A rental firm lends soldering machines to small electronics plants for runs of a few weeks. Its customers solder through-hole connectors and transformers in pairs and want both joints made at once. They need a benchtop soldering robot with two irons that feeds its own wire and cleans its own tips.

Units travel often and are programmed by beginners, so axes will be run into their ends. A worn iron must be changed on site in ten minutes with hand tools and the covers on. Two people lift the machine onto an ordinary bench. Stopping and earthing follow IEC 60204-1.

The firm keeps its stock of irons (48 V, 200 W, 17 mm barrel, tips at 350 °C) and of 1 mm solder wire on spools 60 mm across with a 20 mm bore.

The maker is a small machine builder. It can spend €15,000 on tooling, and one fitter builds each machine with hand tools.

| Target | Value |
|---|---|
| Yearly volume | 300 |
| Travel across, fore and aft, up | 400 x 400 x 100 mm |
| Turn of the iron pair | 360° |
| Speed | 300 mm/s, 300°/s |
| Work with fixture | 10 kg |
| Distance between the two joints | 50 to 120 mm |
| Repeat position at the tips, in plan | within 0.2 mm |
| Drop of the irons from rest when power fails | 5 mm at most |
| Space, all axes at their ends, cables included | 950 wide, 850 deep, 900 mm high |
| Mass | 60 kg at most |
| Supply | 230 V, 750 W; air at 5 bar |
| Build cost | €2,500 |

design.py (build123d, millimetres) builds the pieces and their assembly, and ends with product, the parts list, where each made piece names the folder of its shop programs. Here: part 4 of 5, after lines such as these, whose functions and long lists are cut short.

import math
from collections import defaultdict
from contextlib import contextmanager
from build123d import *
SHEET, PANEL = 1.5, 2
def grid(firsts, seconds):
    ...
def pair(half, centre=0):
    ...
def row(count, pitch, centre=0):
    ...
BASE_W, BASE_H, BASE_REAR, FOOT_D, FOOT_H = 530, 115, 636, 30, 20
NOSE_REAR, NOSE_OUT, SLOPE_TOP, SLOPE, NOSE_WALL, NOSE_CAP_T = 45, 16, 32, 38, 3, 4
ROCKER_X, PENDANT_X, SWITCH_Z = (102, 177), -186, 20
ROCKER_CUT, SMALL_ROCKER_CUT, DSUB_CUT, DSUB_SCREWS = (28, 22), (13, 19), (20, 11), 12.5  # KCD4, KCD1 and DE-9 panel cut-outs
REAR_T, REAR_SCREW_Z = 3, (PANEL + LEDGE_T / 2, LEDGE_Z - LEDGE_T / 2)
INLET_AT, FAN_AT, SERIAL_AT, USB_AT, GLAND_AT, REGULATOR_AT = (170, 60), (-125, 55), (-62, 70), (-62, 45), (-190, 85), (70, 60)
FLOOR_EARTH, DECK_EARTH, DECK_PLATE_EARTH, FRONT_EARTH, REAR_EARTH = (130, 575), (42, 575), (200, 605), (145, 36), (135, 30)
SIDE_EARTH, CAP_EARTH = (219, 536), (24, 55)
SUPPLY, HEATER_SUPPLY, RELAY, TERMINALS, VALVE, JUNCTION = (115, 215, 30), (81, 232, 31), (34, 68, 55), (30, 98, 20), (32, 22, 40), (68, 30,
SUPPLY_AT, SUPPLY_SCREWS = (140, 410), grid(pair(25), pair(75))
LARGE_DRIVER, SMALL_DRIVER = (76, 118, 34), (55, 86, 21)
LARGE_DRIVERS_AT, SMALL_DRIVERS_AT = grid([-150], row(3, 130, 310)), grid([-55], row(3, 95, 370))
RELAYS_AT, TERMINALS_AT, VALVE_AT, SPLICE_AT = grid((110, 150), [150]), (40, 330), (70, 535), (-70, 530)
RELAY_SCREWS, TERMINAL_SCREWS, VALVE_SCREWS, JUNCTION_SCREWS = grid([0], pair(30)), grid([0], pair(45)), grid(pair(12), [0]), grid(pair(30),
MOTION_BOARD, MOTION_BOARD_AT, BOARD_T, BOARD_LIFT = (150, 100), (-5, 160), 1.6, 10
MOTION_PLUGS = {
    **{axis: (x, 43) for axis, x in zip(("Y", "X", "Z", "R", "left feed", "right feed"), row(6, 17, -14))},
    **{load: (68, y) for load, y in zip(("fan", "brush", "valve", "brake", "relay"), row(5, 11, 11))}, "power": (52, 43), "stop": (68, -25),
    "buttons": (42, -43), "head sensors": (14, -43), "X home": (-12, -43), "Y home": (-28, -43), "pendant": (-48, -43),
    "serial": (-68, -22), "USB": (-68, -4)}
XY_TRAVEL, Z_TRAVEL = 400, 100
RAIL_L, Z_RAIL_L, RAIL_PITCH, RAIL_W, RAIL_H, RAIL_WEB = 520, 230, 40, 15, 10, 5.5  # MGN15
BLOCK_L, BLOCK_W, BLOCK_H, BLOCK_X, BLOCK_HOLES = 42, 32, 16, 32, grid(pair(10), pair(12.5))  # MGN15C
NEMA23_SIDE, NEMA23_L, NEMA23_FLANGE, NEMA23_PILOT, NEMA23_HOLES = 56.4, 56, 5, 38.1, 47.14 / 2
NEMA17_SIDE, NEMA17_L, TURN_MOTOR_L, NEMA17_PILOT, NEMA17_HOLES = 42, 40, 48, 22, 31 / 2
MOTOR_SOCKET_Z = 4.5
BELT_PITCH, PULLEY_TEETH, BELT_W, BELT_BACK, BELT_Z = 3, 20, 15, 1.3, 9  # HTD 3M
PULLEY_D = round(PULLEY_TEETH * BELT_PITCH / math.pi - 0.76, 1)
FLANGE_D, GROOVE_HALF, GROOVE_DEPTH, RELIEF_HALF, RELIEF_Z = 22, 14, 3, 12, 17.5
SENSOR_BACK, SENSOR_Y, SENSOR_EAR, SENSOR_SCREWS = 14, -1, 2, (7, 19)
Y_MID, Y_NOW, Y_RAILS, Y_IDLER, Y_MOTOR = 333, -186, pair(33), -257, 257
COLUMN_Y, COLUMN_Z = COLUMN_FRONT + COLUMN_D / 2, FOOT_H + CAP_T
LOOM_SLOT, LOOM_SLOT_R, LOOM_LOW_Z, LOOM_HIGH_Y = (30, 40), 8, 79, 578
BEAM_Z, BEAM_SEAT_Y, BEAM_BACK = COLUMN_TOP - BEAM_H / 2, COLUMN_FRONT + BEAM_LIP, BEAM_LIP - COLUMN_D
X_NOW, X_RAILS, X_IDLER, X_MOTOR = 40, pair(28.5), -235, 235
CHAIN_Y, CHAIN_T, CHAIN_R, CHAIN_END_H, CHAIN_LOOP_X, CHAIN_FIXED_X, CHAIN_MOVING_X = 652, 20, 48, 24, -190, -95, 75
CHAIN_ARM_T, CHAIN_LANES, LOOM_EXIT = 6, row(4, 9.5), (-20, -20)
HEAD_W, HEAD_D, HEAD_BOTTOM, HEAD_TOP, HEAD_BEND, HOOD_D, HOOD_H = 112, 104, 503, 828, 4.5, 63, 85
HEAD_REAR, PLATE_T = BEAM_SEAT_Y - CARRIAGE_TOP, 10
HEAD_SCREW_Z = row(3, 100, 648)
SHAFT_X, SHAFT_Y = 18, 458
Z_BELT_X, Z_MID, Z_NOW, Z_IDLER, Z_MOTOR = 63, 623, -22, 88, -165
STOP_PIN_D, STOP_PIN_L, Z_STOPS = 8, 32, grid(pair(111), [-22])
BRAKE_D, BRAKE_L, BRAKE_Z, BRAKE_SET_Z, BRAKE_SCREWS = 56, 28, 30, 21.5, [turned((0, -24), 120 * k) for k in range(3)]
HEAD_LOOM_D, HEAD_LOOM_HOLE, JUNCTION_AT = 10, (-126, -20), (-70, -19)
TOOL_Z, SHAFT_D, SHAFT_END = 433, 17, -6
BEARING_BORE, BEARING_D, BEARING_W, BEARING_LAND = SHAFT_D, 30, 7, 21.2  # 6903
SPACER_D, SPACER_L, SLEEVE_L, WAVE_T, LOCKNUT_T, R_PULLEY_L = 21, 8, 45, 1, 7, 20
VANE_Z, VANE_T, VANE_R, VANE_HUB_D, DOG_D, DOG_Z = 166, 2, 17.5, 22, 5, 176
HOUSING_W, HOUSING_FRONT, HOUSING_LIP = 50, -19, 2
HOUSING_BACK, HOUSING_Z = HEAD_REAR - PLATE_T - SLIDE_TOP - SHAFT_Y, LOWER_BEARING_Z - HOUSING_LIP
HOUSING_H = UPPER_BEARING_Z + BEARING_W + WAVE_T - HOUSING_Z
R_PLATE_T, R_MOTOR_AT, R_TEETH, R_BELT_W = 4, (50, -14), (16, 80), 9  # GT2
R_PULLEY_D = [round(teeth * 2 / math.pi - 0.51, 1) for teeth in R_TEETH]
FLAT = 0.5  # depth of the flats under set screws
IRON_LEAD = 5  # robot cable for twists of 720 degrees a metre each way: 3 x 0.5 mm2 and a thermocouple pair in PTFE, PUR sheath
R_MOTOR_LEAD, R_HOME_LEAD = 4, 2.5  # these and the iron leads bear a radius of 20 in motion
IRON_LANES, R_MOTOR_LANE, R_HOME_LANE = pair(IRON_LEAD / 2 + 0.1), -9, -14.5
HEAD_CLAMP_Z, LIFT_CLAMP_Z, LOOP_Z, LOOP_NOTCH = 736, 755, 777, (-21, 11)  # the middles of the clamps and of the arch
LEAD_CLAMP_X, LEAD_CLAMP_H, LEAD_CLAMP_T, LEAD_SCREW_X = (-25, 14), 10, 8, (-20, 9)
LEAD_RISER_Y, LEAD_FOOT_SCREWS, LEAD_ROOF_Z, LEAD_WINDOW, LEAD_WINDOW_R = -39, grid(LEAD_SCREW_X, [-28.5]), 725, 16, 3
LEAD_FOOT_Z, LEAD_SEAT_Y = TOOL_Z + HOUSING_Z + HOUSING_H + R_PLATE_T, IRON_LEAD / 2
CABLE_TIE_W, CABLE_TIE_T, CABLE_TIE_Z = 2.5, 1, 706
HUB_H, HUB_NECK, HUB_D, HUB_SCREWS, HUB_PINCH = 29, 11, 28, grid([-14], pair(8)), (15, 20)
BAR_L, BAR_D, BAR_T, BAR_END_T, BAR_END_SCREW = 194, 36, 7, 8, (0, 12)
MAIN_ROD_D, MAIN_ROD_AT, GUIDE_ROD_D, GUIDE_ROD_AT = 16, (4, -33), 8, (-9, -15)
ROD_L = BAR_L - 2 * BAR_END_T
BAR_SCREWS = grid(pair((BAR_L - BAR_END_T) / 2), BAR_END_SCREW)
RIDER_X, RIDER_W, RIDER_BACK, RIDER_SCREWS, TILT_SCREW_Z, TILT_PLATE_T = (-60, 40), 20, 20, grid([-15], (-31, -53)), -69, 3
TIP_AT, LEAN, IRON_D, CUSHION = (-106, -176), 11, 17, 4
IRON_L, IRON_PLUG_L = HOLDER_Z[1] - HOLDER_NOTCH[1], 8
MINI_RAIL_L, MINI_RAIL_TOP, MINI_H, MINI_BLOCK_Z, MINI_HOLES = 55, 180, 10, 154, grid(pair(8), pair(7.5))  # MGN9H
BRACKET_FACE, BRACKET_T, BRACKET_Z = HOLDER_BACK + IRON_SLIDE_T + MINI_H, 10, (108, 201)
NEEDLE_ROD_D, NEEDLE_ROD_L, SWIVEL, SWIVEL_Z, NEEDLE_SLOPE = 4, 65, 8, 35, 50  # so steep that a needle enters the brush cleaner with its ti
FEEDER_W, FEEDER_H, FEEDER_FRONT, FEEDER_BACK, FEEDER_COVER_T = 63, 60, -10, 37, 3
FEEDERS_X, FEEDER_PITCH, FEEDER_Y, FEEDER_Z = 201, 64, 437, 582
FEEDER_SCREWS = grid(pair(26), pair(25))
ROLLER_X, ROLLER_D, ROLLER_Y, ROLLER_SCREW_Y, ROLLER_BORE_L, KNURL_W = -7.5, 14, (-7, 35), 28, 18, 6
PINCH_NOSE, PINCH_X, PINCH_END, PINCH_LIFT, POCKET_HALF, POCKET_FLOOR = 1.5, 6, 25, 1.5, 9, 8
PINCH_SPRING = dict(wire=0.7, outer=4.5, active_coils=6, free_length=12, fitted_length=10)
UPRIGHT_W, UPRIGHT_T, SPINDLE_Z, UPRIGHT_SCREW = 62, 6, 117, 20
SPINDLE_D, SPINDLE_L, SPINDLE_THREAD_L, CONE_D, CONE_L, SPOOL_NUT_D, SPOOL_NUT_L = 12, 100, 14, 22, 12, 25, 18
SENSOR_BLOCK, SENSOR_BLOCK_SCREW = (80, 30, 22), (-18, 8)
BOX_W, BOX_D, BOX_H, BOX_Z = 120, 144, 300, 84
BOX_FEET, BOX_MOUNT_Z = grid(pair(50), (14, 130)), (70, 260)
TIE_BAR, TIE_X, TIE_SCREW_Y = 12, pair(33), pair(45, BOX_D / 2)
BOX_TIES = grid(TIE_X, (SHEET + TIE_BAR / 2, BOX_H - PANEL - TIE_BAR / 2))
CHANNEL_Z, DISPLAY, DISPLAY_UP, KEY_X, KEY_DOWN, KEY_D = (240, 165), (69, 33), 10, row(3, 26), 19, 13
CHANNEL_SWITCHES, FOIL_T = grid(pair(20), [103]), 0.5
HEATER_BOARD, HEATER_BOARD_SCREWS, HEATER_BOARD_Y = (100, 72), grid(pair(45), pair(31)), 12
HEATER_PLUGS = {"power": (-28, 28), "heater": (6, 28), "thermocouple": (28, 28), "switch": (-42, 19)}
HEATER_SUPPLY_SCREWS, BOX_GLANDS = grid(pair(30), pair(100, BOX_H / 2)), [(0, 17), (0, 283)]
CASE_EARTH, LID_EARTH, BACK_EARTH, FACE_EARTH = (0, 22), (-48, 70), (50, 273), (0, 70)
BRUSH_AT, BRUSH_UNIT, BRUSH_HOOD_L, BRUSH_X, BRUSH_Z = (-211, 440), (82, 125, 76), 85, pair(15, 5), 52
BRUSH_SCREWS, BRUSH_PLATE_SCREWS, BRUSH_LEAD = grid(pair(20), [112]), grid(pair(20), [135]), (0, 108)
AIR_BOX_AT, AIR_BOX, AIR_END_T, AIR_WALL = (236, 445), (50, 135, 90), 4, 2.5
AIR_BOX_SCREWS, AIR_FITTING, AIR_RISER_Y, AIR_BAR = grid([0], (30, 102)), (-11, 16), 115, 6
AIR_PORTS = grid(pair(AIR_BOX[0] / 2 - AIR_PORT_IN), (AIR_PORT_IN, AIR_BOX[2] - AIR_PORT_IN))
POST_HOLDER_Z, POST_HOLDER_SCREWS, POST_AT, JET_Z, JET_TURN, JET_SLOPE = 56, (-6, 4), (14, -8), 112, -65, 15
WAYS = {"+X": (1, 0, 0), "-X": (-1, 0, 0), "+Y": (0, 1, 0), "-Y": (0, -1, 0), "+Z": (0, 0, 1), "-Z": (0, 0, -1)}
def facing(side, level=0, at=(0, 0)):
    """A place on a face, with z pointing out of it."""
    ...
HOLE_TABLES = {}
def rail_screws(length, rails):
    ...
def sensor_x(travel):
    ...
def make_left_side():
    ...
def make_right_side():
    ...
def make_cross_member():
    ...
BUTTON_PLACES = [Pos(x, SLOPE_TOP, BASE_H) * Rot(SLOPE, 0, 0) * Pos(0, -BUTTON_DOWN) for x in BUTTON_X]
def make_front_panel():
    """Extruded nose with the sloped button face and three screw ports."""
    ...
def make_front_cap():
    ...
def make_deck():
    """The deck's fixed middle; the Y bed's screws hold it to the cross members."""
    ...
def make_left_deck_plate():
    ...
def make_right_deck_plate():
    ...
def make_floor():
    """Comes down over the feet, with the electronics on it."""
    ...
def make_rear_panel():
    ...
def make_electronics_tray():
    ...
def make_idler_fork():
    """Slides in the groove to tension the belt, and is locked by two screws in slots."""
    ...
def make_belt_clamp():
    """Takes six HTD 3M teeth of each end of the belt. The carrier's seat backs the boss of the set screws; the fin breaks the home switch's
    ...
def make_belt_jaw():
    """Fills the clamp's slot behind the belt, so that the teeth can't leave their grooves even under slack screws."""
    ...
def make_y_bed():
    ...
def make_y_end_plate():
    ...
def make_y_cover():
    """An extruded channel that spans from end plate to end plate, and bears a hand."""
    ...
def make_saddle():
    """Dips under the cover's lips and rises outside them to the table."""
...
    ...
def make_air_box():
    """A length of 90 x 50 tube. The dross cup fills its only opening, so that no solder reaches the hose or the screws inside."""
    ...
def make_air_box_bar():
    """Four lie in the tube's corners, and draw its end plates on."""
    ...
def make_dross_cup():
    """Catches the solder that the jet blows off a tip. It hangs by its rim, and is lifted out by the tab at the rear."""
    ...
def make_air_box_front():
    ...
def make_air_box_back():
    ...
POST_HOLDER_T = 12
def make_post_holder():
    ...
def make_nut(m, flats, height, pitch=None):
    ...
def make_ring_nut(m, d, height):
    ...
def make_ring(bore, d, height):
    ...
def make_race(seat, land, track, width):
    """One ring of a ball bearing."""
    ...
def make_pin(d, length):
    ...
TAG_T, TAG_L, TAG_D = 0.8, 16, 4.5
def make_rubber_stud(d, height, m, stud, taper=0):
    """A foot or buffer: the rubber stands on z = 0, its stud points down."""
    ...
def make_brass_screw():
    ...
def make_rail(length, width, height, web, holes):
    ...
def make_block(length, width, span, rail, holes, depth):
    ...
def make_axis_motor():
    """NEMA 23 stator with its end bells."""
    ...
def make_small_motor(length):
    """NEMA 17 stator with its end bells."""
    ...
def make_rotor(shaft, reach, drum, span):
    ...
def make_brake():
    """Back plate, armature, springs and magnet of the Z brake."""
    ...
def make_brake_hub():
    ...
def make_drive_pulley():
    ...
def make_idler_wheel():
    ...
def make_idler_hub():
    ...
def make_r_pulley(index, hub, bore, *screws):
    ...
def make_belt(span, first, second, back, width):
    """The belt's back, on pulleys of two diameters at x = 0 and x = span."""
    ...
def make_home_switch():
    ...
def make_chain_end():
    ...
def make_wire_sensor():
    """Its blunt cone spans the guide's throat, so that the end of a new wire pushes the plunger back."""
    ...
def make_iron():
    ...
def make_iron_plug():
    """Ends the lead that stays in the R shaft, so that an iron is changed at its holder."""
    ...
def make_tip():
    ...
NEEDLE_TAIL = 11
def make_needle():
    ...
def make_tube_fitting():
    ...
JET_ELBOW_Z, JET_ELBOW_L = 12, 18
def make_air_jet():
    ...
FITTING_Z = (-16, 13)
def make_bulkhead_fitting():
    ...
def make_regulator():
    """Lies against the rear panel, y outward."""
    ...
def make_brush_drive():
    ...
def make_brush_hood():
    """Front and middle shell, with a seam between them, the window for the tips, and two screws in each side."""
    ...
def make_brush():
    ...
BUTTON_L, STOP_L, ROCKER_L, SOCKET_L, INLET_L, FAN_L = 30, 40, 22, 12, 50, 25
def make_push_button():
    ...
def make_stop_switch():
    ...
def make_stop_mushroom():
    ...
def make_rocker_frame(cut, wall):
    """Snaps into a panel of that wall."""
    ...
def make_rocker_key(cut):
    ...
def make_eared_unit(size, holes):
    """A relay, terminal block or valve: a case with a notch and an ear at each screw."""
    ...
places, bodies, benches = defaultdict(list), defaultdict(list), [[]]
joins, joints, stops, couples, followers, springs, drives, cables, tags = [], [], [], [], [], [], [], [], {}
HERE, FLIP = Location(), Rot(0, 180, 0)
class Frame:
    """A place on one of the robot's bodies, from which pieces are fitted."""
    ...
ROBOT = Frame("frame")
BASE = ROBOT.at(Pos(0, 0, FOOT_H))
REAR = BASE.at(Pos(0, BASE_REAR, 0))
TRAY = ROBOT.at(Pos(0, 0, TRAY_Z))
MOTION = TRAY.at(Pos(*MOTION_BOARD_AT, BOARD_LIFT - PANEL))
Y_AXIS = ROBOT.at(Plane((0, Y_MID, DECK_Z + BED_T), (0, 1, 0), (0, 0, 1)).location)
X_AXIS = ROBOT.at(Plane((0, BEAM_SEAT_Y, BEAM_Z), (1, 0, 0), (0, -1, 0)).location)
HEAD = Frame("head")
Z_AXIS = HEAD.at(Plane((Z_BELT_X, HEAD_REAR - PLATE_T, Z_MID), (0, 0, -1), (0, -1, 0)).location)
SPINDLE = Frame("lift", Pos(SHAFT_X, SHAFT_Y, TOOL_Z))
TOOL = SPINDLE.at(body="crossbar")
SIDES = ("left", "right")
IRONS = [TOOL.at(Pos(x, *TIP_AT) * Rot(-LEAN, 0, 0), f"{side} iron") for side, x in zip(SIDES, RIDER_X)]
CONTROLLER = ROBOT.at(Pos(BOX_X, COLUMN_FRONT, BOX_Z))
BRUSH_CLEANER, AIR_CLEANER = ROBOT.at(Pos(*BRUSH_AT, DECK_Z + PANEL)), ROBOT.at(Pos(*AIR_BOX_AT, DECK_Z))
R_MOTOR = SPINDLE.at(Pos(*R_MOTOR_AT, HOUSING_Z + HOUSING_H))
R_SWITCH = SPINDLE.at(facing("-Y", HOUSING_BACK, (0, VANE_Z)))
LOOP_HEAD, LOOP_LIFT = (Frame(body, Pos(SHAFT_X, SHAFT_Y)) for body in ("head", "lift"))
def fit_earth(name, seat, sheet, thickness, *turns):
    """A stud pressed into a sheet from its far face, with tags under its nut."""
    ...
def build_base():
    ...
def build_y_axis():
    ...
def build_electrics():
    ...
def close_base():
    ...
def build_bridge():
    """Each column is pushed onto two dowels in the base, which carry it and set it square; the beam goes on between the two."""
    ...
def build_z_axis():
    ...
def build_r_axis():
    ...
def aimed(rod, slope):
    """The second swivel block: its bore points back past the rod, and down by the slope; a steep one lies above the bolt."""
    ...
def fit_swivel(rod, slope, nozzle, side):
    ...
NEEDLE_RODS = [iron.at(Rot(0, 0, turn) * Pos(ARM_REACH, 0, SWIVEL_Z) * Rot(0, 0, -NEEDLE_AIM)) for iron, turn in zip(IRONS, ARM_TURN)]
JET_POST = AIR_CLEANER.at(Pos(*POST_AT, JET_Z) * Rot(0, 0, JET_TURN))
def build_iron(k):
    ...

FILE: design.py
def build_crossbar():
    rods = [MAIN_ROD_AT, GUIDE_ROD_AT]
    with TOOL.bench("crossbar", "-Z", HUB_H - SHAFT_END + 10):
        TOOL.put("Crossbar", "+Z")
        hub = TOOL.put("Hub", "+Z")
        TOOL.fit("Flat screw M4x16", "-Z", -BAR_T, HUB_SCREWS)
        TOOL.put("Crossbar end", "-Z", Pos((BAR_L - BAR_END_T) / 2, 0))
        TOOL.fit("Flat screw M3x12", "+Z", 0, BAR_SCREWS[2:])
        for name, at in zip(("Main rod", "Guide rod"), rods):
            TOOL.fit(name, "-X", ROD_L / 2, [at])
        TOOL.fit("Button screw M4x16", "+X", BAR_L / 2, rods)
        for k in (1, 0):
            rider = TOOL.at(Pos(RIDER_X[k], 0))
            with rider.bench(f"{SIDES[k]} rider", "-X", BAR_L):
                rider.put("Rider", "+Z")
                rider.put("Tilt plate", "-X", Pos(-RIDER_W / 2, 0))
                rider.fit("Button screw M4x10", "-X", -RIDER_W / 2 - TILT_PLATE_T, RIDER_SCREWS)
                build_iron(k)
                lean = math.radians(LEAN)
                touch = TIP_AT[0] + (BRACKET_FACE + BRACKET_T) / math.cos(lean) + (TILT_SCREW_Z + 1.9 - TIP_AT[1]) * math.tan(lean)
                rider.fit("Cap screw M5x80", "+Y", touch + 80, [(0, TILT_SCREW_Z)])
            rider.fit("Set screw M5x6", "+Y", MAIN_ROD_AT[0] + (MAIN_ROD_D - ROD_PLAY) / 2 + 6, [(0, MAIN_ROD_AT[1])])
        TOOL.put("Crossbar end", "-X", Pos((BAR_END_T - BAR_L) / 2, 0))
        TOOL.fit("Flat screw M3x12", "+Z", 0, BAR_SCREWS[:2])
        TOOL.fit("Button screw M4x16", "-X", -BAR_L / 2, rods)
    TOOL.fit("Set thread lock screw M5x6", "+Y", SHAFT_D / 2 - FLAT + 6, [(0, HUB_PINCH[1])])
    TOOL.fit("Cap screw M5x20", "-Y", 4 - HUB_D / 2, [HUB_PINCH])
    joins.append([hub, "R shaft-1", "clamp"])


FEEDERS = [HEAD.at(Pos(x, FEEDER_Y, FEEDER_Z)) for x in FEEDER_X]


def build_feeder(k):
    side, upright = SIDES[k], FEEDERS[k]
    feeder, rear = upright.at(HERE if k else FLIP), FEEDER_BACK + UPRIGHT_T
    with upright.bench(f"{side} feeder", "-Y"):
        upright.put("Spool upright", "+Z", Pos(0, FEEDER_BACK + UPRIGHT_T / 2) * Rot(0, 0, 0 if k else 180))
        upright.fit("Spool spindle", "-Y", FEEDER_BACK, [(0, SPINDLE_Z)])
        upright.fit("Cap screw M6x16", "+Y", rear, [(0, SPINDLE_Z)])
        upright.fit("Spool nut", "-Y", FEEDER_BACK - SPINDLE_L + SPOOL_NUT_L, [(0, SPINDLE_Z)])
        seat = feeder.at(facing("-Y", rear, (ROLLER_X, 0)))
        motor = seat.unit("-Z", ("Small motor", Rot(0, 0, -90 if k else 90), None), ("Small motor rotor", HERE, f"{side} feed roller"))
        seat.fit("Cap screw M3x10", "+Z", UPRIGHT_T, NEMA17_SCREWS)
        shaft = seat.at(Pos(0, 0, rear - ROLLER_Y[1]), f"{side} feed roller")
        roller = shaft.put("Feed roller", "+Z")
        shaft.fit("Set thread lock screw M3x4", "+Y", 5 / 2 - FLAT + 4, [(0, ROLLER_Y[1] - ROLLER_SCREW_Y)])
        housing = feeder.put("Feeder body", "-Y")
        feeder.fit("Cap screw M4x12", "+Y", rear, FEEDER_SCREWS)
        pinch = feeder.at(body=f"{side} pinch slider")
        axle = pinch.at(facing("-Y", 5 / 2, (PINCH_X, 0)))
        with pinch.bench(f"{side} pinch", "-Y"):
            slider = pinch.put("Pinch slider", "-Y")
            _, tyre = axle.unit("-X", "Pinch bearing inner ring", ("Pinch bearing outer ring", HERE, f"{side} pinch roller"))
            pinch.fit("Pinch pin", "-Y", POCKET_FLOOR - 1, [(PINCH_X, 0)], slider)
        length = PINCH_SPRING["fitted_length"]
        bore = feeder.at(facing("+X", PINCH_END - length))
        springs.append({"copy": bore.put("Pinch spring", "+Z"), "from": [pinch.body, bore.point()], "to": ["head", bore.point(z=length)]})
        bore.put("Thumb screw", "+Z", Pos(0, 0, length))
        feeder.put("Feeder cover", "-Y", Pos(0, FEEDER_FRONT))
        feeder.fit("Flat screw M3x8", "-Y", FEEDER_FRONT - FEEDER_COVER_T, FEEDER_SCREWS)
        upright.fit("Tube fitting", "-Z", -FEEDER_H / 2, [(0, 0)])
    upright.fit("Cap screw M4x12", "-Y", FEEDER_BACK, UPRIGHT_SCREWS)
    seat.joint(f"{side} feed", "hinge", shaft.body, "+Z")
    feeder.joint(f"{side} pinch", "slide", pinch.body, "+X", range=(0, PINCH_LIFT))
    axle.joint(f"{side} pinch roller", "hinge", f"{side} pinch roller", "+Z")
    stops.extend([{"joint": f"{side} pinch", "at": 0, "between": [tyre, roller]}, {"joint": f"{side} pinch", "at": PINCH_LIFT, "between": [slider, housing]}])
    couples.append({"follows": f"{side} pinch roller", "drive": f"{side} feed", "between": [tyre, roller], "friction": True})  # at work the wire runs between them
    drives.append({"joint": f"{side} feed", "by": motor, "rated": 0.28, "peak": 0.4, "speed": 440})


WIRE_GUIDE = HEAD.at(Pos(FEEDERS_X, FEEDER_Y, FEEDER_Z + FEEDER_H / 2))


def clamp_leads():
    """The iron leads come up the shaft, and are clamped untwisted with R in the middle of its range."""
    fixed = LOOP_HEAD.at(facing("+Y", HEAD_REAR - SHAFT_Y, (0, HEAD_CLAMP_Z)))
    moving = LOOP_LIFT.at(facing("-Y", LEAD_SEAT_Y, (0, LIFT_CLAMP_Z)))
    for seat, screw in ((moving, "Cap screw M3x12"), (fixed, "Cap screw M3x16")):
        seat.put("Lead clamp", "+Z")
        seat.fit(screw, "+Z", LEAD_CLAMP_T, grid(LEAD_SCREW_X, [0]))
    joins.append([LOOP_LIFT.put("Cable tie", "tied", Pos(0, LEAD_RISER_Y, CABLE_TIE_Z)), "Lead bracket-1", "tie"])


def close_head():
    WIRE_GUIDE.put("Wire guide", "-Y")
    WIRE_GUIDE.fit("Cap screw M3x20", "+Z", SENSOR_BLOCK[2] - 8, SENSOR_BLOCK_SCREWS)
    for side, x in zip(("-X", "+X"), pair(SENSOR_BLOCK[0] / 2)):
        WIRE_GUIDE.fit("Wire sensor", side, x, [(0, SENSOR_BLOCK[2] / 2)])
    shell = HEAD.at(Pos(X_NOW, HEAD_REAR))
    with shell.bench("head cover", "+Z", HEAD_TOP - HEAD_BOTTOM):
        cover = shell.put("Head cover", "+Z", Pos(0, 0, HEAD_BOTTOM))
        hood = shell.put("Motor hood", "+Y", Pos(0, 0, HEAD_TOP - HOOD_H))
        lid = shell.put("Head lid", "+Z", Pos(0, 0, HEAD_TOP - SHEET))
        joins.extend([[hood, cover, "weld"], [lid, cover, "weld"], [lid, hood, "weld"]])  # TIG, dressed flush
    for side, x in zip(("-X", "+X"), pair(HEAD_W / 2)):
        shell.fit("Button screw M3x6", side, x, grid([-PLATE_T / 2], HEAD_SCREW_Z))


HEATER_BOARDS = [CONTROLLER.at(Plane((0, HEATER_BOARD_Y, z), (-1, 0, 0), (0, 1, 0)).location) for z in CHANNEL_Z]


def build_controller():
    box, rear = CONTROLLER, BOX_INSIDE[1]
    with box.bench("controller case", "-X"):
        case = box.put("Controller case", "+Z")
        box.fit("Clinch nut", "+Z", SHEET, BOX_FEET[2:], case)
        fit_earth("case", box.at(Pos(*CASE_EARTH)), case, SHEET, *row(4, 40, 90), 200)
    box.fit("Button thread lock screw M4x8", "-X", BOX_W / 2 - SHEET, BOX_MOUNTS)
    with box.bench("controller face", "-Y", BOX_D + 10):
        face = box.put("Controller face", "+Y")
        fit_earth("face", box.at(facing("+Y", 0, FACE_EARTH)), face, PANEL, 90)
        box.fit("Standoff M3x12", "+Y", 0, HEATER_STANDOFFS, face)
        box.put("Tie bar", "+Y", *(Pos(x, 0, z) for x, z in BOX_TIES))
        box.fit("Flat screw M3x10", "-Y", 0, BOX_TIES)
        joins.append([box.put("Face foil", "-Y"), face, "glue"])  # self-adhesive
        for k, card in enumerate(HEATER_BOARDS):
            with card.bench(f"channel {k + 1}", "+Z"):
                laminate = card.put("Heater board", "+Z")
                on_board = card.fit("Display", "-Z", 0, [(0, DISPLAY_UP)]) + card.fit("Key", "-Z", 0, grid(KEY_X, [-KEY_DOWN]))
                joins.extend([copy, laminate, "solder"] for copy in on_board)
            card.fit("Button screw M3x6", "+Z", BOARD_T, HEATER_BOARD_SCREWS)
        for at in CHANNEL_SWITCHES:
            joins.append([box.at(facing("-Y", 0, at) * Rot(0, 0, 90)).unit("+Z", "Channel switch", "Channel rocker")[0], face, "snap"])
    box.fit("Button screw M4x8", "-Z", 0, grid(TIE_X, TIE_SCREW_Y))
    with box.bench("controller back", "+Y"):
        fit_earth("back", box.at(facing("-Y", BOX_D, BACK_EARTH)), box.put("Controller back", "+Y", Pos(0, rear)), PANEL, 270, 180)
        box.fit("Heater supply", "-Y", rear, [(0, BOX_H / 2)])
        box.fit("Button screw M4x6", "+Y", BOX_D, HEATER_SUPPLY_SCREWS)
        box.fit("Cable gland", "+Y", BOX_D, BOX_GLANDS)
        box.fit("Gland nut", "-Y", rear, BOX_GLANDS)
    box.fit("Button screw M3x10", "+Y", BOX_D, BOX_TIES)
    with box.bench("controller lid", "-X"):
        lid = box.put("Controller lid", "+Z")
        box.fit("Clinch nut", "+Z", 2 * SHEET, BOX_FEET[:2], lid)
        fit_earth("lid", box.at(Pos(*LID_EARTH, SHEET)), lid, SHEET, 270)
    box.fit("Controller foot", "-Z", 0, BOX_FEET)


def build_cleaners():
    brush, air = BRUSH_CLEANER, AIR_CLEANER
    with brush.bench("brush cleaner", "+Z"):
        axles = [facing("-Y", BRUSH_HOOD_L, (x, BRUSH_Z)) for x in BRUSH_X]
        motor, _, *rollers = brush.unit("+Z", "Brush drive", "Brush hood", *(("Brush", axle, f"{side} brush") for side, axle in zip(SIDES, axles)))
        brush.put("Brush plate", "-Z", Pos(0, 0, -PANEL))
        brush.fit("Button screw M4x8", "-Z", -PANEL, BRUSH_SCREWS)
    brush.fit("Button screw M4x8", "+Z", 0, BRUSH_PLATE_SCREWS)
    for side, axle in zip(SIDES, axles):
        brush.at(axle).joint(f"{side} brush", "hinge", f"{side} brush", "+Z")
    couples.append({"follows": "right brush", "drive": "left brush", "ratio": -1, "between": rollers[::-1], "unit": True})
    drives.append({"joint": "left brush", "by": [motor, rollers[0]], "rated": 0.05, "peak": 0.15, "speed": 2400})
    tube = air.put("Air box", "+Z")
    air.fit("Button screw M4x8", "+Z", AIR_WALL, AIR_BOX_SCREWS)
    with air.bench("air box back", "+Y", AIR_BOX[1] + 10):
        air.put("Air box back", "+Y", Pos(0, AIR_BOX[1]))
        air.put("Air box bar", "-Y", *(Pos(x, 0, z) for x, z in AIR_PORTS))
        air.fit("Flat screw M3x10", "+Y", AIR_BOX[1], AIR_PORTS)
    air.put("Air box front", "-Y")
    air.fit("Flat screw M3x10", "-Y", 0, AIR_PORTS[:1] + AIR_PORTS[2:])
    air.fit("Brass screw", "-Y", 0, AIR_PORTS[1:2])
    air.fit("Bulkhead fitting", "-Y", 0, [AIR_FITTING])
    air.put("Post holder", "-Y", Pos(0, 0, POST_HOLDER_Z))
    air.fit("Cap screw M3x16", "-Y", -POST_HOLDER_T, grid(POST_HOLDER_SCREWS, [POST_HOLDER_Z]))
    air.fit("Needle rod", "+Z", JET_Z + SWIVEL / 2 - NEEDLE_ROD_L, [POST_AT])
    air.fit("Set screw M3x4", "+X", POST_AT[0] + (NEEDLE_ROD_D - ROD_PLAY) / 2 + 4, [(POST_AT[1], POST_HOLDER_Z)])
    fit_swivel(JET_POST, JET_SLOPE, "Air jet", "+Z")
    joins.append([air.put("Dross cup", "+Z", Pos(0, 0, AIR_BOX[2])), tube, "rests"])


# ---------------------------------------------------------------- Cables and hoses

POWER, SIGNAL, DC, EARTH, HOSE = "black rubber", "grey plastic", ("red plastic", "black plastic"), "#9aa81e plastic", "#c9c9c2 plastic"
MAINS_LEAD, SENSOR_LOOM = 7, 6.5  # 3 x 1 and 6 x 0.25 mm2
LIFT_LOOM, TOOL_LOOM = 7.5, 9  # 6 x 0.5 and 12 x 0.34 mm2; all looms are drag chain cable for bends of five diameters
HEATER_LOOM = 9.5  # 5 x 0.75 mm2 with two thermocouple pairs


def bent(d, corners, radius=None):
    """The way of a cable along straight runs, bent to a little over three diameters where the runs allow."""
    points = [Vector(point) for _, point in corners]
    runs = [b - a for a, b in zip(points, points[1:])]
    room = [run.length * (0.95 if k in (0, len(runs) - 1) else 0.49) for k, run in enumerate(runs)]
    through = [(corners[0][0], points[0], runs[0])]
    for k, (before, after) in enumerate(zip(runs, runs[1:])):
        reach = min((radius or 3.4 * d) * math.tan(math.radians(before.get_angle(after)) / 2), room[k], room[k + 1])
        through += [(corners[k + 1][0], points[k + 1] + run.normalized() * step, run) for run, step in ((before, -reach), (after, reach))]
    return through + [(corners[-1][0], points[-1], runs[-1])]


def lay(d, finish, through):
    cables.append({"d": d, "finish": finish, "through": [[body, [round(v, 2) for v in at], [round(v, 4) for v in way.normalized()]] for body, at, way in through]})

def lead(d, finish, *corners, radius=None):  # sheathed cables are drawn without their cores and plugs
    """A cable through its corners; DC is a red and a black wire."""
    if finish == DC:
        for colour, aside in zip(DC, pair(0.6 * d)):
            lead(d, colour, *((body, (x + aside, y + aside, z)) for body, (x, y, z) in corners))
        return
    lay(d, finish, bent(d, corners, radius))


def over(end, z):
    return end[0], [*end[1][:2], z]


def hop(d, finish, start, end, z):
    lead(d, finish, start, over(start, z), over(end, z), end)


def plug(name, along=0):
    x, y = MOTION_PLUGS[name]
    return MOTION.on(x + along, y, BOARD_T)


def tag(name, k=0):
    """The barrel of an earth tag, and a point in front of it."""
    return [tags[name][k].on(TAG_L + out, 0, TAG_D / 2) for out in (0, 10)]


def bond(start, end, z):
    """An earth wire that crosses at a height."""
    lead(2.5, EARTH, *start, over(start[-1], z), over(end[-1], z), *end[::-1])


def driver_terminal(k, which):
    """Drivers in the order Y, X, Z, R, left feed, right feed."""
    width, length, height = LARGE_DRIVER if k < 3 else SMALL_DRIVER
    x, y = (LARGE_DRIVERS_AT + SMALL_DRIVERS_AT)[k]
    middle = length / 4 - 4
    return TRAY.on(x + width / 2 - 6, y + {"signal": -middle, "power": middle - 8, "motor": middle + 6}[which], height - 6)


def motor_plug(name, k, body, out):
    """A point in front of the socket of a motor's k-th copy, and the socket's floor."""
    side, length = {"Small motor": (NEMA17_SIDE, NEMA17_L), "Turn motor": (NEMA17_SIDE, TURN_MOTOR_L)}.get(name, (NEMA23_SIDE, NEMA23_L))
    return [Frame(body, places[name][k]).on(-side / 2 - x, 0, MOTOR_SOCKET_Z - length) for x in (out, -5)]


LOOM_RUN_Z = (LOOM_LOW_Z - 8, BEAM_Z + 6)


def up_the_column(lane, z, depth=16, inside=0):
    x, y, low, high = -BASE_W / 2 - depth, COLUMN_Y + lane, LOOM_RUN_Z[0] + inside, LOOM_RUN_Z[1] - inside
    return [ROBOT.on(-145, y, z), ROBOT.on(-200, y, low), ROBOT.on(x, y, low), ROBOT.on(x, LOOM_HIGH_Y + lane, high)]


def through_the_chain(lane):
    x = CHAIN_LOOP_X - CHAIN_R
    return [ROBOT.on(x, CHAIN_Y + lane, CHAIN_LOW_Z), ROBOT.on(x, CHAIN_Y + lane, CHAIN_TOP_Z)]


def junction(x, z, out=0):
    """A plug on the junction block's back, or a point behind it."""
    return HEAD.on(Z_BELT_X + JUNCTION_AT[1] + x, HEAD_REAR + JUNCTION[2] + out, Z_MID - JUNCTION_AT[0] + z)


def service_loop(d, finish, lane, plug_z, out, sag, *corners):
    """A lead from the junction block to the lift, held only by the two lead clamps. Between them it stands free as an arch,
    which rolls from one leg into the other and moves half as far as the lift, so that its length is the same over the whole Z stroke."""
    rear, front = HEAD_REAR - SHAFT_Y + d / 2, LEAD_SEAT_Y - d / 2
    behind, low = HEAD_REAR - SHAFT_Y + JUNCTION[2] + out, Z_MID - JUNCTION_AT[0] + plug_z - sag
    head, lift = LOOP_HEAD.at(Pos(lane, 0)).on, LOOP_LIFT.at(Pos(lane, 0)).on
    to_the_clamp = [junction(-9, plug_z), junction(-9, plug_z, out), head(0, behind, low), head(0, rear, low), head(0, rear, HEAD_CLAMP_Z + LEAD_CLAMP_H / 2)]
    arch = [(*head(0, rear, LOOP_Z), Vector(WAYS["+Z"])), (*head(0, (rear + front) / 2, LOOP_Z + (rear - front) / 2), Vector(WAYS["-Y"])),
            (*lift(0, front, LOOP_Z), Vector(WAYS["-Z"]))]
    lay(d, finish, bent(d, to_the_clamp) + arch + bent(d, [lift(0, front, LIFT_CLAMP_Z + LEAD_CLAMP_H / 2), *corners]))


def wire_base():
    on = ROBOT.on
    rocker_z, inlet = FOOT_H + SWITCH_Z, REAR.at(Pos(INLET_AT[0], REAR_T - INLET_L, INLET_AT[1]))

    def rocker(k, x, z):
        return [on(ROCKER_X[k] + x, ROCKER_L, rocker_z), on(ROCKER_X[k] + x, 70, rocker_z), on(ROCKER_X[k] + x, 90, z)]

    def supply(x):
        return TRAY.on(SUPPLY_AT[0] + x, SUPPLY_AT[1] - SUPPLY[1] / 2 + 7, SUPPLY[2] - 12)

    def terminal(x, y):
        return TRAY.on(TERMINALS_AT[0] + x, TERMINALS_AT[1] + y, TERMINALS[2])

    drive_relay, mains_relay = (TRAY.at(Pos(*at, RELAY[2])).on for at in RELAYS_AT)
    lead(5, POWER, *rocker(1, 8, 92), on(195, 200, 92), inlet.on(6, -40), inlet.on(6))
    lead(2.5, EARTH, inlet.on(-8), inlet.on(-8, -14), inlet.on(REAR_EARTH[0] - INLET_AT[0], -14), *tag("rear")[::-1])
    for start, end in ((tag("rear", 1), tag("floor", 2)), (tag("deck", 2), tag("floor", 3))):
        lead(2.5, EARTH, *start, over(end[1], start[1][1][2]), *end[::-1])
    bond(tag("floor"), [supply(25)], 72)
    lead(2.5, EARTH, *tag("floor", 1), over(tag("floor", 1)[1], 46), on(207, 598, 46), on(207, 84, 34), on(FRONT_EARTH[0], 84, 30), tag("front")[0])
    for k, (side, hand, z) in enumerate(zip(SIDES, (-1, 1), (50, 58))):
        bond(tag("floor", 4 + k), tag(f"{side} side"), z)
        cap = tag(f"{side} cap")[0]
        lead(2.5, EARTH, tag(f"{side} side", 1)[0], on(hand * SIDE_EARTH[0], CAP_EARTH[0], 33), over(cap, 33), cap)
    lead(5, POWER, *rocker(1, 0, 84), over(supply(42), 84), supply(42))
    lead(5, POWER, *rocker(1, -8, 106), over(mains_relay(8, -18), 106), mains_relay(8, -18))
    lead(5, POWER, *rocker(0, 6, 106), over(mains_relay(-8, -18), 106), mains_relay(-8, -18))
    gland, box = FOOT_H + GLAND_AT[1], CONTROLLER.on
    outside = [on(GLAND_AT[0], 730, gland), box(0, BOX_D + 58, BOX_GLANDS[0][1])]
    lead(MAINS_LEAD, POWER, *rocker(0, -6, gland), on(GLAND_AT[0], 250, gland), *outside,
         box(0, 78, BOX_GLANDS[0][1]), box(-35, 80, 47), box(-31, BOX_D - PANEL - HEATER_SUPPLY[2] + 12, 43))
    # That lead's earth core leaves the sheath inside each gland, and joins the inlet's stud to the controller's
    lead(2.5, EARTH, *tag("rear", 2), on(100, 626, 118), on(-160, 626, 118), on(GLAND_AT[0], 596, gland), *outside, box(0, 75, BOX_GLANDS[0][1]), *tag("case", 2)[::-1], radius=3.4 * MAINS_LEAD)
    lead(2.5, EARTH, *tag("deck", 1), on(0, 546, 116), on(-90, 546, 110), on(-120, DECK_PLATE_EARTH[1], 114), *tag("left deck")[::-1])
    lead(2.5, EARTH, *tag("deck"), on(85, 600, 90), on(125, 560, 90), on(150, DECK_PLATE_EARTH[1], 118), *tag("right deck")[::-1])
    hop(3, DC, supply(-40), terminal(8, -20), 78)
    hop(3, DC, terminal(8, -35), drive_relay(-8, 18), 106)
    hop(3, DC, drive_relay(8, 18), terminal(8, 10), 106)
    hop(2, DC, terminal(-8, -35), plug("power"), 74)
    for k, axis in enumerate(list(MOTION_PLUGS)[:6]):
        hop(2, DC, terminal(-8, 10 * k - 15), driver_terminal(k, "power"), 74)
        hop(4, SIGNAL, plug(axis), driver_terminal(k, "signal"), 80 + k)
    lead(5, POWER, driver_terminal(0, "motor"), over(driver_terminal(0, "motor"), 95), *motor_plug("Axis motor", 0, "frame", 80))
    hop(4, SIGNAL, Y_AXIS.on(sensor_x(XY_TRAVEL), SENSOR_Y, -GROOVE_DEPTH), plug("Y home"), 92)
    hop(1.6, DC, plug("relay"), drive_relay(-4, 0), 100)
    hop(1.6, DC, drive_relay(4, 0), mains_relay(0, 18), 100)
    hop(1.6, DC, plug("valve"), TRAY.on(*VALVE_AT, VALVE[2]), 90)
    hop(1.6, DC, plug("brush"), BRUSH_CLEANER.on(*BRUSH_LEAD), 98)
    fan = REAR.at(Pos(FAN_AT[0] + 24, -FAN_L, FAN_AT[1] + 24))
    lead(1.6, DC, plug("fan"), over(plug("fan"), 101), fan.on(0, -25), fan.on())
    for k, place in enumerate(BUTTON_PLACES):
        button, length, end = BASE.at(place), *((STOP_L, plug("stop")) if k == 4 else (BUTTON_L, plug("buttons", 2.5 * k - 6)))
        lead(4, SIGNAL, button.on(z=-length), button.on(z=-length - 12), over(end, 76), end)
    lead(4, SIGNAL, on(PENDANT_X, SOCKET_L, rocker_z), on(PENDANT_X, 60, rocker_z), on(-120, 100, 72), over(plug("pendant"), 72), plug("pendant"))
    for name, (x, z) in (("serial", SERIAL_AT), ("USB", USB_AT)):
        lead(4, SIGNAL, REAR.on(x, REAR_T - SOCKET_L, z), REAR.on(x, -40, z), on(x - 20, 530, 90), over(plug(name), 90), plug(name))


def wire_bridge():
    on, box, high = ROBOT.on, CONTROLLER.on, LOOM_RUN_Z[1]
    start = driver_terminal(1, "motor")
    lead(5, POWER, start, over(start, 88), *up_the_column(-10, 88), on(100, LOOM_HIGH_Y - 10, high), *motor_plug("Axis motor", 1, "frame", 40))
    lead(3, SIGNAL, plug("X home"), over(plug("X home"), 93), *up_the_column(-10, 93, 20.5, -4.5), X_AXIS.on(sensor_x(XY_TRAVEL), SENSOR_Y, -16),
         X_AXIS.on(sensor_x(XY_TRAVEL), SENSOR_Y, -GROOVE_DEPTH))
    splice = TRAY.at(Pos(*SPLICE_AT, JUNCTION[2]))
    for k, x in zip(range(2, 6), row(4, 12)):
        hop(4, POWER, driver_terminal(k, "motor"), splice.on(x, -8), 78)
    hop(1.6, DC, plug("brake"), splice.on(18, 6), 104)

    def to_the_head(lane):
        turn = CHAIN_MOVING_X + 75
        return [*through_the_chain(lane), HEAD.on(turn, CHAIN_Y + lane, CHAIN_TOP_Z), HEAD.on(turn, CHAIN_Y + lane - 20, junction(0, lane)[1][2]), junction(9, lane, 45), junction(9, lane)]

    def out_of_the_beam(lane, chain_lane, inside=0):
        x = LOOM_EXIT[0] + 6 + chain_lane
        return [on(x, LOOM_HIGH_Y + lane, high - inside), on(x, CHAIN_Y + chain_lane, CHAIN_LOW_Z), *to_the_head(chain_lane)]

    sensors, lift, tool, heaters = CHAIN_LANES
    lead(LIFT_LOOM, POWER, splice.on(-13, 8), over(splice.on(-13, 8), 92), *up_the_column(2, 92, 11, 5), *out_of_the_beam(2, lift, 5))
    lead(TOOL_LOOM, POWER, splice.on(-22, 10), over(splice.on(-22, 10), 84), *up_the_column(-2.5, 84, 18, -2), *out_of_the_beam(-2.5, tool, -2))
    lead(SENSOR_LOOM, SIGNAL, plug("head sensors"), over(plug("head sensors"), 96), *up_the_column(8.5, 104), *out_of_the_beam(8.5, sensors))
    top = BOX_GLANDS[1][1]
    lead(HEATER_LOOM, POWER, box(0, 80, top), box(0, BOX_D + 60, top), on(-240, 735, 350), on(-240, 735, CHAIN_LOW_Z), on(-25, 735, CHAIN_LOW_Z),
         on(-25, CHAIN_Y + heaters, CHAIN_LOW_Z), *to_the_head(heaters))
    for lane in row(4, 10):
        lead(CHAIN_T, "black plastic", on(CHAIN_FIXED_X + 10, CHAIN_Y + lane, CHAIN_LOW_Z), *through_the_chain(lane),
             HEAD.on(CHAIN_MOVING_X + 10, CHAIN_Y + lane, CHAIN_TOP_Z), radius=CHAIN_R)  # the drag chain's links


def wire_head():
    on, lift = HEAD.on, SPINDLE.on
    hole_z = Z_MID - HEAD_LOOM_HOLE[0]

    def over_the_bracket(d, lane):
        y, z = LEAD_RISER_Y - d / 2, LEAD_ROOF_Z + 11
        return [LOOP_LIFT.on(lane, LEAD_SEAT_Y - d / 2, z), LOOP_LIFT.on(lane, y, z), LOOP_LIFT.on(lane, y, LEAD_FOOT_Z - 10)]

    lead(5, POWER, junction(9, 22), junction(9, 22, 31.5), *motor_plug("Lift motor", 0, "head", 10))
    lead(3, SIGNAL, Z_AXIS.on(sensor_x(Z_TRAVEL), SENSOR_Y, -GROOVE_DEPTH), Z_AXIS.on(sensor_x(Z_TRAVEL), SENSOR_Y, -44), junction(0, -12, 14), junction(0, -12))
    brake = Z_AXIS.at(Pos(Z_MOTOR, 0) * Rot(0, 0, 45)).on(0, -BRAKE_D / 2, BRAKE_Z + BRAKE_L / 2)
    lead(3, POWER, junction(0, 20), junction(0, 20, 12), over(junction(0, 20, 12), hole_z), over(brake, hole_z), brake)
    motor_z = HOUSING_Z + HOUSING_H - TURN_MOTOR_L + MOTOR_SOCKET_Z
    service_loop(R_MOTOR_LEAD, POWER, R_MOTOR_LANE, 0, 15, 0, *over_the_bracket(R_MOTOR_LEAD, R_MOTOR_LANE), lift(R_MOTOR_LANE, -43, motor_z), *motor_plug("Turn motor", 0, "lift", 8))
    beside = -HOUSING_W / 2 - R_HOME_LEAD
    service_loop(R_HOME_LEAD, SIGNAL, R_HOME_LANE, -10, 10, 0, *over_the_bracket(R_HOME_LEAD, R_HOME_LANE),
                 lift(beside, HOUSING_FRONT, HOUSING_Z + HOUSING_H / 2), lift(beside, HOUSING_BACK - 2, VANE_Z), R_SWITCH.on(-3, 0, 2))
    for k, (iron, x) in enumerate(zip(IRONS, IRON_LANES)):
        top = IRON_L + IRON_PLUG_L
        # Only the straight run under the lift's clamp twists with R
        service_loop(IRON_LEAD, POWER, x, 20 - 8 * k, 28 - 6 * k, 42 - 8 * k, TOOL.on(x, 0, -27), TOOL.on(x, -42, -27),
                     iron.on(3 * x - RIDER_X[k], 4, top + 20), iron.on(0, 0, top + 20), iron.on(z=top))  # threaded up the shaft, bare end first
        lane = 104 + 5 * k
        lead(4, POWER, junction(9 - 9 * k, -21), junction(9 - 9 * k, -21, 16), on(lane, 550, 668), on(lane, 482, 668), on(lane, 482, 616), *motor_plug("Small motor", k, "head", 13))
        tail, outlet = aimed(NEEDLE_RODS[k], NEEDLE_SLOPE), FEEDERS[k].at(Pos(0, 0, -FEEDER_H / 2 - 6))
        size, turn = (56, 118)[k], outlet.at(Rot(0, 0, -150)).on  # a loop holds the slack for Z and R
        loop = [turn(), turn(0, 0, -size - 12), turn(size, -1, -size - 12), turn(size, -3, -12), turn(0, -5, -12), turn(0, -6, -150)]
        lead(3, "clear", *loop, *[outlet.on(-120, -170, -200)] * (1 - k), tail.on(z=80), tail.on(z=NEEDLE_TAIL), radius=50)  # PTFE solder tube
    end, z = SENSOR_BLOCK[0] / 2 + 8, SENSOR_BLOCK[2] / 2
    lead(3, POWER, WIRE_GUIDE.on(-end, 0, z), on(114, FEEDER_Y, 620), on(114, 490, 656), on(114, 560, 678), junction(-9, -21, 26), junction(-9, -21))
    lead(3, POWER, WIRE_GUIDE.on(end, 0, z), WIRE_GUIDE.on(end + 11, 0, z), WIRE_GUIDE.on(end + 11, 25, z + 4), on(FEEDER_X[1], 462, 660), on(FEEDER_X[1], 530, 660),
         junction(0, -28, 30), junction(0, -4, 30), junction(0, -4))


def wire_controller():
    box, face = CONTROLLER.on, BOX_D - PANEL - HEATER_SUPPLY[2] + 12
    lead(2.5, EARTH, *tag("case", 1), over(tag("case", 1)[1], BOX_Z + 50), box(-15, 100, 50), box(-15, face - 10, 41), box(-15, face, 41))
    lead(2.5, EARTH, *tag("case"), over(tag("case")[1], BOX_Z + 26), box(BACK_EARTH[0], 100, 30), box(BACK_EARTH[0], 100, 235), *tag("back")[::-1])
    lead(2.5, EARTH, *tag("back", 1), box(24, 62, BOX_GLANDS[1][1]), box(0, 62, BOX_GLANDS[1][1]), box(0, 80, BOX_GLANDS[1][1]))
    bond(tag("case", 3), tag("lid"), BOX_Z + 26)
    bond(tag("case", 4), tag("face"), BOX_Z + 26)
    for k, (card, (x, z)) in enumerate(zip(HEATER_BOARDS, CHANNEL_SWITCHES)):
        lead(2.5, DC, box(12 + 14 * k, face, 41), box(12 + 14 * k, 85, 41), card.on(*HEATER_PLUGS["power"], 55), card.on(*HEATER_PLUGS["power"], BOARD_T))
        lead(1.6, DC, box(x, ROCKER_L, z), box(x, 42, z), card.on(*HEATER_PLUGS["switch"], 30), card.on(*HEATER_PLUGS["switch"], BOARD_T))
        for name in ("heater", "thermocouple"):
            lead(3, POWER, card.on(*HEATER_PLUGS[name], BOARD_T), card.on(*HEATER_PLUGS[name], 32), box(0, 62, BOX_GLANDS[1][1]), box(0, 80, BOX_GLANDS[1][1]))


def lay_hoses():
    air, jet, (x, z) = AIR_CLEANER.on, aimed(JET_POST, JET_SLOPE).on, AIR_FITTING
    valve = TRAY.at(Pos(*VALVE_AT, 28))
    lead(4, HOSE, REAR.on(REGULATOR_AT[0], REAR_T, REGULATOR_AT[1]), REAR.on(REGULATOR_AT[0], -25, REGULATOR_AT[1]), valve.on(0, 35), valve.on(0, VALVE[1] / 2))
    lead(4, HOSE, valve.on(0, -VALVE[1] / 2, 8), valve.on(0, -28, 8), valve.on(20, -28, 42), air(-70, AIR_RISER_Y, -30), air(-45, AIR_RISER_Y, -16), air(x, AIR_RISER_Y, -16),
         air(x, AIR_RISER_Y, z), air(x, -FITTING_Z[0], z))
    lead(4, HOSE, air(x, -FITTING_Z[1], z), air(x, -44, z), air(36, -52, z + 14), jet(-JET_ELBOW_L - 24, 0, JET_ELBOW_Z + 8), jet(-JET_ELBOW_L, 0, JET_ELBOW_Z), radius=25)


# ---------------------------------------------------------------- Product

PROFILE, PLATE, SOFT_SHEET = "aluminium 6063-T6", "aluminium 6061-T6", "aluminium 5052-H32"
ANODISED, BLACK, GREY = "aluminium", "#24282a paint", "#6d7375 paint"
MGN15, MGN9 = "profile rail guide MGN15 with MGN15C blocks", "profile rail guide MGN9 with MGN9H block"
NEMA23, NEMA17 = "stepper motor NEMA 23, 57 x 56, 1.2 N m, 2.8 A", "stepper motor NEMA 17, 42 x 40, 0.4 N m, 1.5 A"
LIFT_MOTOR, TURN_MOTOR = NEMA23 + ", shaft 8 x 45", "stepper motor NEMA 17, 42 x 48, 0.9 degree steps, 0.44 N m, 1.7 A"
BRAKE = "spring-applied power-off brake 56 x 28, 1 N m, bore 8, 24 V 5 W"
IDLER, BELT = "idler pulley HTD 3M, 20 teeth, on two ball bearings, bore 5", "open timing belt HTD 3M, 15 mm wide, glass cord"
IRON = "robot soldering iron 48 V 200 W with thermocouple, earthed tip and keyed five-way plug"
BRUSHES = "twin-brush tip cleaner with motor and gearbox, 24 V 5 W"
STOP = "emergency stop button 22 mm, latching, two NC contacts, 24 V 5 A"
KCD4, KCD1 = "lit rocker switch KCD4, two poles, 250 V 16 A", "rocker switch KCD1, 250 V 10 A"
STANDARDS = {"Cap": "ISO4762", "Button": "ISO7380", "Flat": "ISO10642", "Set": "ISO4026"}
SCREWED_TOGETHER = ("Thumb screw", "Iron bracket", "Feeder body", "Spool spindle", "Spool nut")
shapes = {}


def copies(name, shape):
    shapes[name] = shape
    return [place * shape for place in places[name]]


def threads(name):
    found = [{"male": hole["kind"] == "male", "d": hole["d"], "pitch": hole["pitch"], "from": hole["at"],
              "to": tuple(Vector(hole["at"]) - Vector(WAYS[hole["side"]]) * hole["depth"])} for hole in HOLE_TABLES[id(shapes[name])][0] if "pitch" in hole]
    return {"threads": found} if found else {}


def made(name, material, finish):
    return {"folder": name.lower().replace(" ", "_"), "material": material, "finish": finish, **(threads(name) if name in SCREWED_TOGETHER else {})}


def bought(name, what, finish, grams, **more):
    return {"bought": what, "finish": finish, "grams": grams, **threads(name), **more}


def solder_joint(x, y, turn, feed):
    """Moves over a joint, comes down, feeds both wires and lifts."""
    return [{"move": {"X": x, "Y": y, "R": turn, "Z": 15}, "seconds": 1.1}, {"move": {"Z": -45}, "seconds": 0.4},
            {"move": {"left feed": feed, "right feed": -feed}, "seconds": 0.5}, {"move": {"Z": 15}, "seconds": 0.3}]


def brush_tip(x, turn):
    """Dips a tip between the brushes: the left one at R = -62, the right one at X = -111 and R = 243."""
    return [{"move": {"X": x, "R": turn}, "seconds": 0.9}, {"move": {"Z": -63}, "seconds": 0.5},
            {"move": {"left brush": -720}, "seconds": 0.5}, {"move": {"Z": 15}, "seconds": 0.5}]


if __name__ == "__main__":
    build_base()
    build_y_axis()
    build_electrics()
    build_bridge()
    build_z_axis()
    build_r_axis()
    build_feeder(0)
    build_feeder(1)
    build_controller()
    close_base()
    build_cleaners()
    build_crossbar()
    clamp_leads()
    close_head()
    wire_base()
    wire_bridge()
    wire_head()
    wire_controller()
    lay_hoses()

    assembly = Compound(children=[
        *copies("Left side", make_left_side()),  # Left side
        *copies("Right side", make_right_side()),  # Right side
        *copies("Front panel", make_front_panel()),  # Front panel
        *copies("Y bed", make_y_bed()),  # Y bed
        *copies("Y cover", make_y_cover()),  # Y cover
        *copies("Saddle", make_saddle()),  # Saddle
        *copies("Left column", make_left_column()),  # Left column
        *copies("Right column", make_right_column()),  # Right column
        *copies("Beam", make_beam()),  # Beam
        *copies("X carriage", make_x_carriage()),  # X carriage
        *copies("Cross member", make_cross_member()),  # Cross member
        *copies("Idler fork", make_idler_fork()),  # Idler fork
        *copies("Belt clamp", make_belt_clamp()),  # Belt clamp
        *copies("Y end plate", make_y_end_plate()),  # Y end plate
        *copies("Table", make_table()),  # Table
        *copies("Back plate", make_back_plate()),  # Back plate
        *copies("Z slide", make_z_slide()),  # Z slide
        *copies("Brake mount", make_brake_mount()),  # Brake mount
        *copies("R housing", make_r_housing()),  # R housing
        *copies("R motor plate", make_r_motor_plate()),  # R motor plate
        *copies("Lead bracket", make_lead_bracket()),  # Lead bracket
        *copies("Lead clamp", make_lead_clamp()),  # Lead clamp
        *copies("Home vane", make_home_vane()),  # Home vane
        *copies("Stop ring", make_stop_ring()),  # Stop ring
        *copies("Feeder arm", make_feeder_arm()),  # Feeder arm
        *copies("Spool upright", make_spool_upright()),  # Spool upright
        *copies("Spool spindle", make_spool_spindle()),  # Spool spindle
        *copies("Spool nut", make_spool_nut()),  # Spool nut
        *copies("Feeder body", make_feeder_body()),  # Feeder body
        *copies("Feeder cover", make_feeder_cover()),  # Feeder cover
        *copies("Wire guide", make_wire_guide()),  # Wire guide
        *copies("Post holder", make_post_holder()),  # Post holder
        *copies("Hub", make_hub()),  # Hub
        *copies("Crossbar", make_crossbar()),  # Crossbar
        *copies("Crossbar end", make_crossbar_end()),  # Crossbar end
        *copies("Rider", make_rider()),  # Rider
        *copies("Tilt plate", make_tilt_plate()),  # Tilt plate
        *copies("Iron bracket", make_iron_bracket()),  # Iron bracket
        *copies("Iron slide", make_iron_slide()),  # Iron slide
        *copies("Needle arm", make_needle_arm()),  # Needle arm
        *copies("Swivel block", make_swivel_block()),  # Swivel block
        *copies("Iron holder", make_iron_holder()),  # Iron holder
        *copies("Holder cap", make_holder_cap()),  # Holder cap
        *copies("Belt jaw", make_belt_jaw()),  # Belt jaw
        *copies("Front cap", make_front_cap()),  # Front cap
        *copies("Deck", make_deck()),  # Deck
        *copies("Left deck plate", make_left_deck_plate()),  # Left deck plate
        *copies("Right deck plate", make_right_deck_plate()),  # Right deck plate
        *copies("Column strip", make_column_strip()),  # Column strip
        *copies("Column cap", make_column_cap()),  # Column cap
        *copies("Beam cover", make_beam_cover()),  # Beam cover
        *copies("Motor lid", make_motor_lid()),  # Motor lid
        *copies("Brush plate", make_brush_plate()),  # Brush plate
        *copies("Controller case", make_controller_case()),  # Controller case
        *copies("Controller lid", make_controller_lid()),  # Controller lid
        *copies("Controller back", make_controller_back()),  # Controller back
        *copies("Tie bar", make_tie_bar()),  # Tie bar
        *copies("Chain arm", make_chain_arm()),  # Chain arm
        *copies("Controller face", make_controller_face()),  # Controller face
        *copies("Face foil", make_face_foil()),  # Face foil
        *copies("Floor", make_floor()),  # Floor
        *copies("Rear panel", make_rear_panel()),  # Rear panel
        *copies("Electronics tray", make_electronics_tray()),  # Electronics tray
        *copies("Chain tray", make_chain_tray()),  # Chain tray
        *copies("Head cover", make_head_cover()),  # Head cover
        *copies("Motor hood", make_motor_hood()),  # Motor hood
        *copies("Head lid", make_head_lid()),  # Head lid
        *copies("R shaft", make_r_shaft()),  # R shaft
        *copies("Bearing spacer", make_bearing_spacer()),  # Bearing spacer
        *copies("Bearing sleeve", make_bearing_sleeve()),  # Bearing sleeve
        *copies("Main rod", make_main_rod()),  # Main rod
        *copies("Guide rod", make_guide_rod()),  # Guide rod
        *copies("Needle rod", make_needle_rod()),  # Needle rod
        *copies("Thumb screw", make_thumb_screw()),  # Thumb screw
        *copies("Feed roller", make_feed_roller()),  # Feed roller
        *copies("Pinch slider", make_pinch_slider()),  # Pinch slider
        *copies("Cushion spring", make_cushion_spring()),  # Cushion spring
        *copies("Pinch spring", make_pinch_spring()),  # Pinch spring
        *copies("Air box", make_air_box()),  # Air box
        *copies("Air box front", make_air_box_front()),  # Air box front
        *copies("Air box back", make_air_box_back()),  # Air box back
        *copies("Air box bar", make_air_box_bar()),  # Air box bar
        *copies("Dross cup", make_dross_cup()),  # Dross cup
        *copies("Motion board", make_motion_board()),  # Motion board
        *copies("Heater board", make_heater_board()),  # Heater board

        *copies("Long rail", make_rail(RAIL_L, RAIL_W, RAIL_H, RAIL_WEB, rail_screws(RAIL_L, [0]))),  # Long rail
        *copies("Z rail", make_rail(Z_RAIL_L, RAIL_W, RAIL_H, RAIL_WEB, rail_screws(Z_RAIL_L, [0]))),  # Z rail
        *copies("Guide block", make_block(BLOCK_L, BLOCK_W, (4, BLOCK_H), (RAIL_W, RAIL_H), BLOCK_HOLES, 4)),  # Guide block
        *copies("Cushion rail", make_rail(MINI_RAIL_L, 9, 6.5, 3, MINI_RAIL_SCREWS)),  # Cushion rail
        *copies("Cushion block", make_block(39.9, 20, (2, MINI_H), (9, 6.5), MINI_HOLES, 3)),  # Cushion block
        *copies("Axis motor", make_axis_motor()),  # Axis motor
        *copies("Axis motor rotor", make_rotor(8, 24, 35.4, (-10, -46))),  # Axis motor rotor
        *copies("Lift motor", make_axis_motor()),  # Lift motor
        *copies("Lift motor rotor", make_rotor(8, 45, 35.4, (-10, -46))),  # Lift motor rotor
        *copies("Z brake", make_brake()),  # Z brake
        *copies("Z brake hub", make_brake_hub()),  # Z brake hub
        *copies("Small motor", make_small_motor(NEMA17_L)),  # Small motor
        *copies("Small motor rotor", make_rotor(5, 24, 25.5, (-8, 8 - NEMA17_L))),  # Small motor rotor
        *copies("Turn motor", make_small_motor(TURN_MOTOR_L)),  # Turn motor
        *copies("Turn motor rotor", make_rotor(5, 24, 25.5, (-8, 8 - TURN_MOTOR_L))),  # Turn motor rotor
        *copies("Drive pulley", make_drive_pulley()),  # Drive pulley
        *copies("Idler wheel", make_idler_wheel()),  # Idler wheel
        *copies("Idler hub", make_idler_hub()),  # Idler hub
        *copies("Y belt", make_belt(Y_MOTOR - Y_IDLER, PULLEY_D, PULLEY_D, BELT_BACK, BELT_W)),  # Y belt
        *copies("X belt", make_belt(X_MOTOR - X_IDLER, PULLEY_D, PULLEY_D, BELT_BACK, BELT_W)),  # X belt
        *copies("Z belt", make_belt(Z_IDLER - Z_MOTOR, PULLEY_D, PULLEY_D, BELT_BACK, BELT_W)),  # Z belt
        *copies("R motor pulley", make_r_pulley(0, 13, 5, "+Y", "+X")),  # R motor pulley
        *copies("R shaft pulley", make_r_pulley(1, 30, SHAFT_D, "+Y")),  # R shaft pulley
        *copies("R belt", make_belt(math.hypot(*R_MOTOR_AT), *R_PULLEY_D[::-1], 0.6, R_BELT_W)),  # R belt
        *copies("R bearing outer ring", make_race(BEARING_D, BEARING_LAND + 0.1, 23.04, BEARING_W)),  # R bearing outer ring
        *copies("R bearing inner ring", make_race(BEARING_BORE, BEARING_LAND, 23, BEARING_W)),  # R bearing inner ring
        *copies("Pinch bearing outer ring", make_race(13, 7, 8.04, 5)),  # Pinch bearing outer ring
        *copies("Pinch bearing inner ring", make_race(4, 6.9, 8, 5)),  # Pinch bearing inner ring
        *copies("Wave spring", make_ring(25.5, BEARING_D - 0.4, WAVE_T)),  # Wave spring
        *copies("Locknut", make_ring_nut(BEARING_BORE, 28, LOCKNUT_T)),  # Locknut
        *copies("Y buffer", make_rubber_stud(12, 30, 4, 6)),  # Y buffer
        *copies("X buffer", make_rubber_stud(10, 8, 4, 6)),  # X buffer
        *copies("Stop sleeve", make_ring(STOP_PIN_D - 0.3, 12, STOP_PIN_L - PLATE_T)),  # Stop sleeve
        *copies("Stop pin", make_pin(STOP_PIN_D, STOP_PIN_L)),  # Stop pin
        *copies("Foot", make_rubber_stud(FOOT_D, FOOT_H + PANEL, 6, 8, 6)),  # Foot
        *copies("Controller foot", make_rubber_stud(13, 7, 4, 7, 2)),  # Controller foot
        *copies("Home switch", make_home_switch()),  # Home switch
        *copies("Wire sensor", make_wire_sensor()),  # Wire sensor
        *copies("Chain end", make_chain_end()),  # Chain end
        *copies("Soldering iron", make_iron()),  # Soldering iron
        *copies("Iron tip", make_tip()),  # Iron tip
        *copies("Iron plug", make_iron_plug()),  # Iron plug
        *copies("Wire needle", make_needle()),  # Wire needle
        *copies("Tube fitting", make_tube_fitting()),  # Tube fitting
        *copies("Air jet", make_air_jet()),  # Air jet
        *copies("Bulkhead fitting", make_bulkhead_fitting()),  # Bulkhead fitting
        *copies("Brass screw", make_brass_screw()),  # Brass screw
        *copies("Air regulator", make_regulator()),  # Air regulator
        *copies("Air valve", make_eared_unit(VALVE, VALVE_SCREWS)),  # Air valve
        *copies("Brush drive", make_brush_drive()),  # Brush drive
        *copies("Brush hood", make_brush_hood()),  # Brush hood
        *copies("Brush", make_brush()),  # Brush
        *copies("Push button", make_push_button()),  # Push button
        *copies("Start button", make_push_button()),  # Start button
        *copies("Button nut", make_nut(19, 22, 3, 1)),  # Button nut
        *copies("Emergency stop", make_stop_switch()),  # Emergency stop
        *copies("Stop mushroom", make_stop_mushroom()),  # Stop mushroom
        *copies("Stop nut", make_ring_nut(22, 27, 4)),  # Stop nut
        *copies("Rocker switch", make_rocker_frame(ROCKER_CUT, NOSE_WALL)),  # Rocker switch
        *copies("Heater rocker", make_rocker_key(ROCKER_CUT)),  # Heater rocker
        *copies("Power rocker", make_rocker_key(ROCKER_CUT)),  # Power rocker
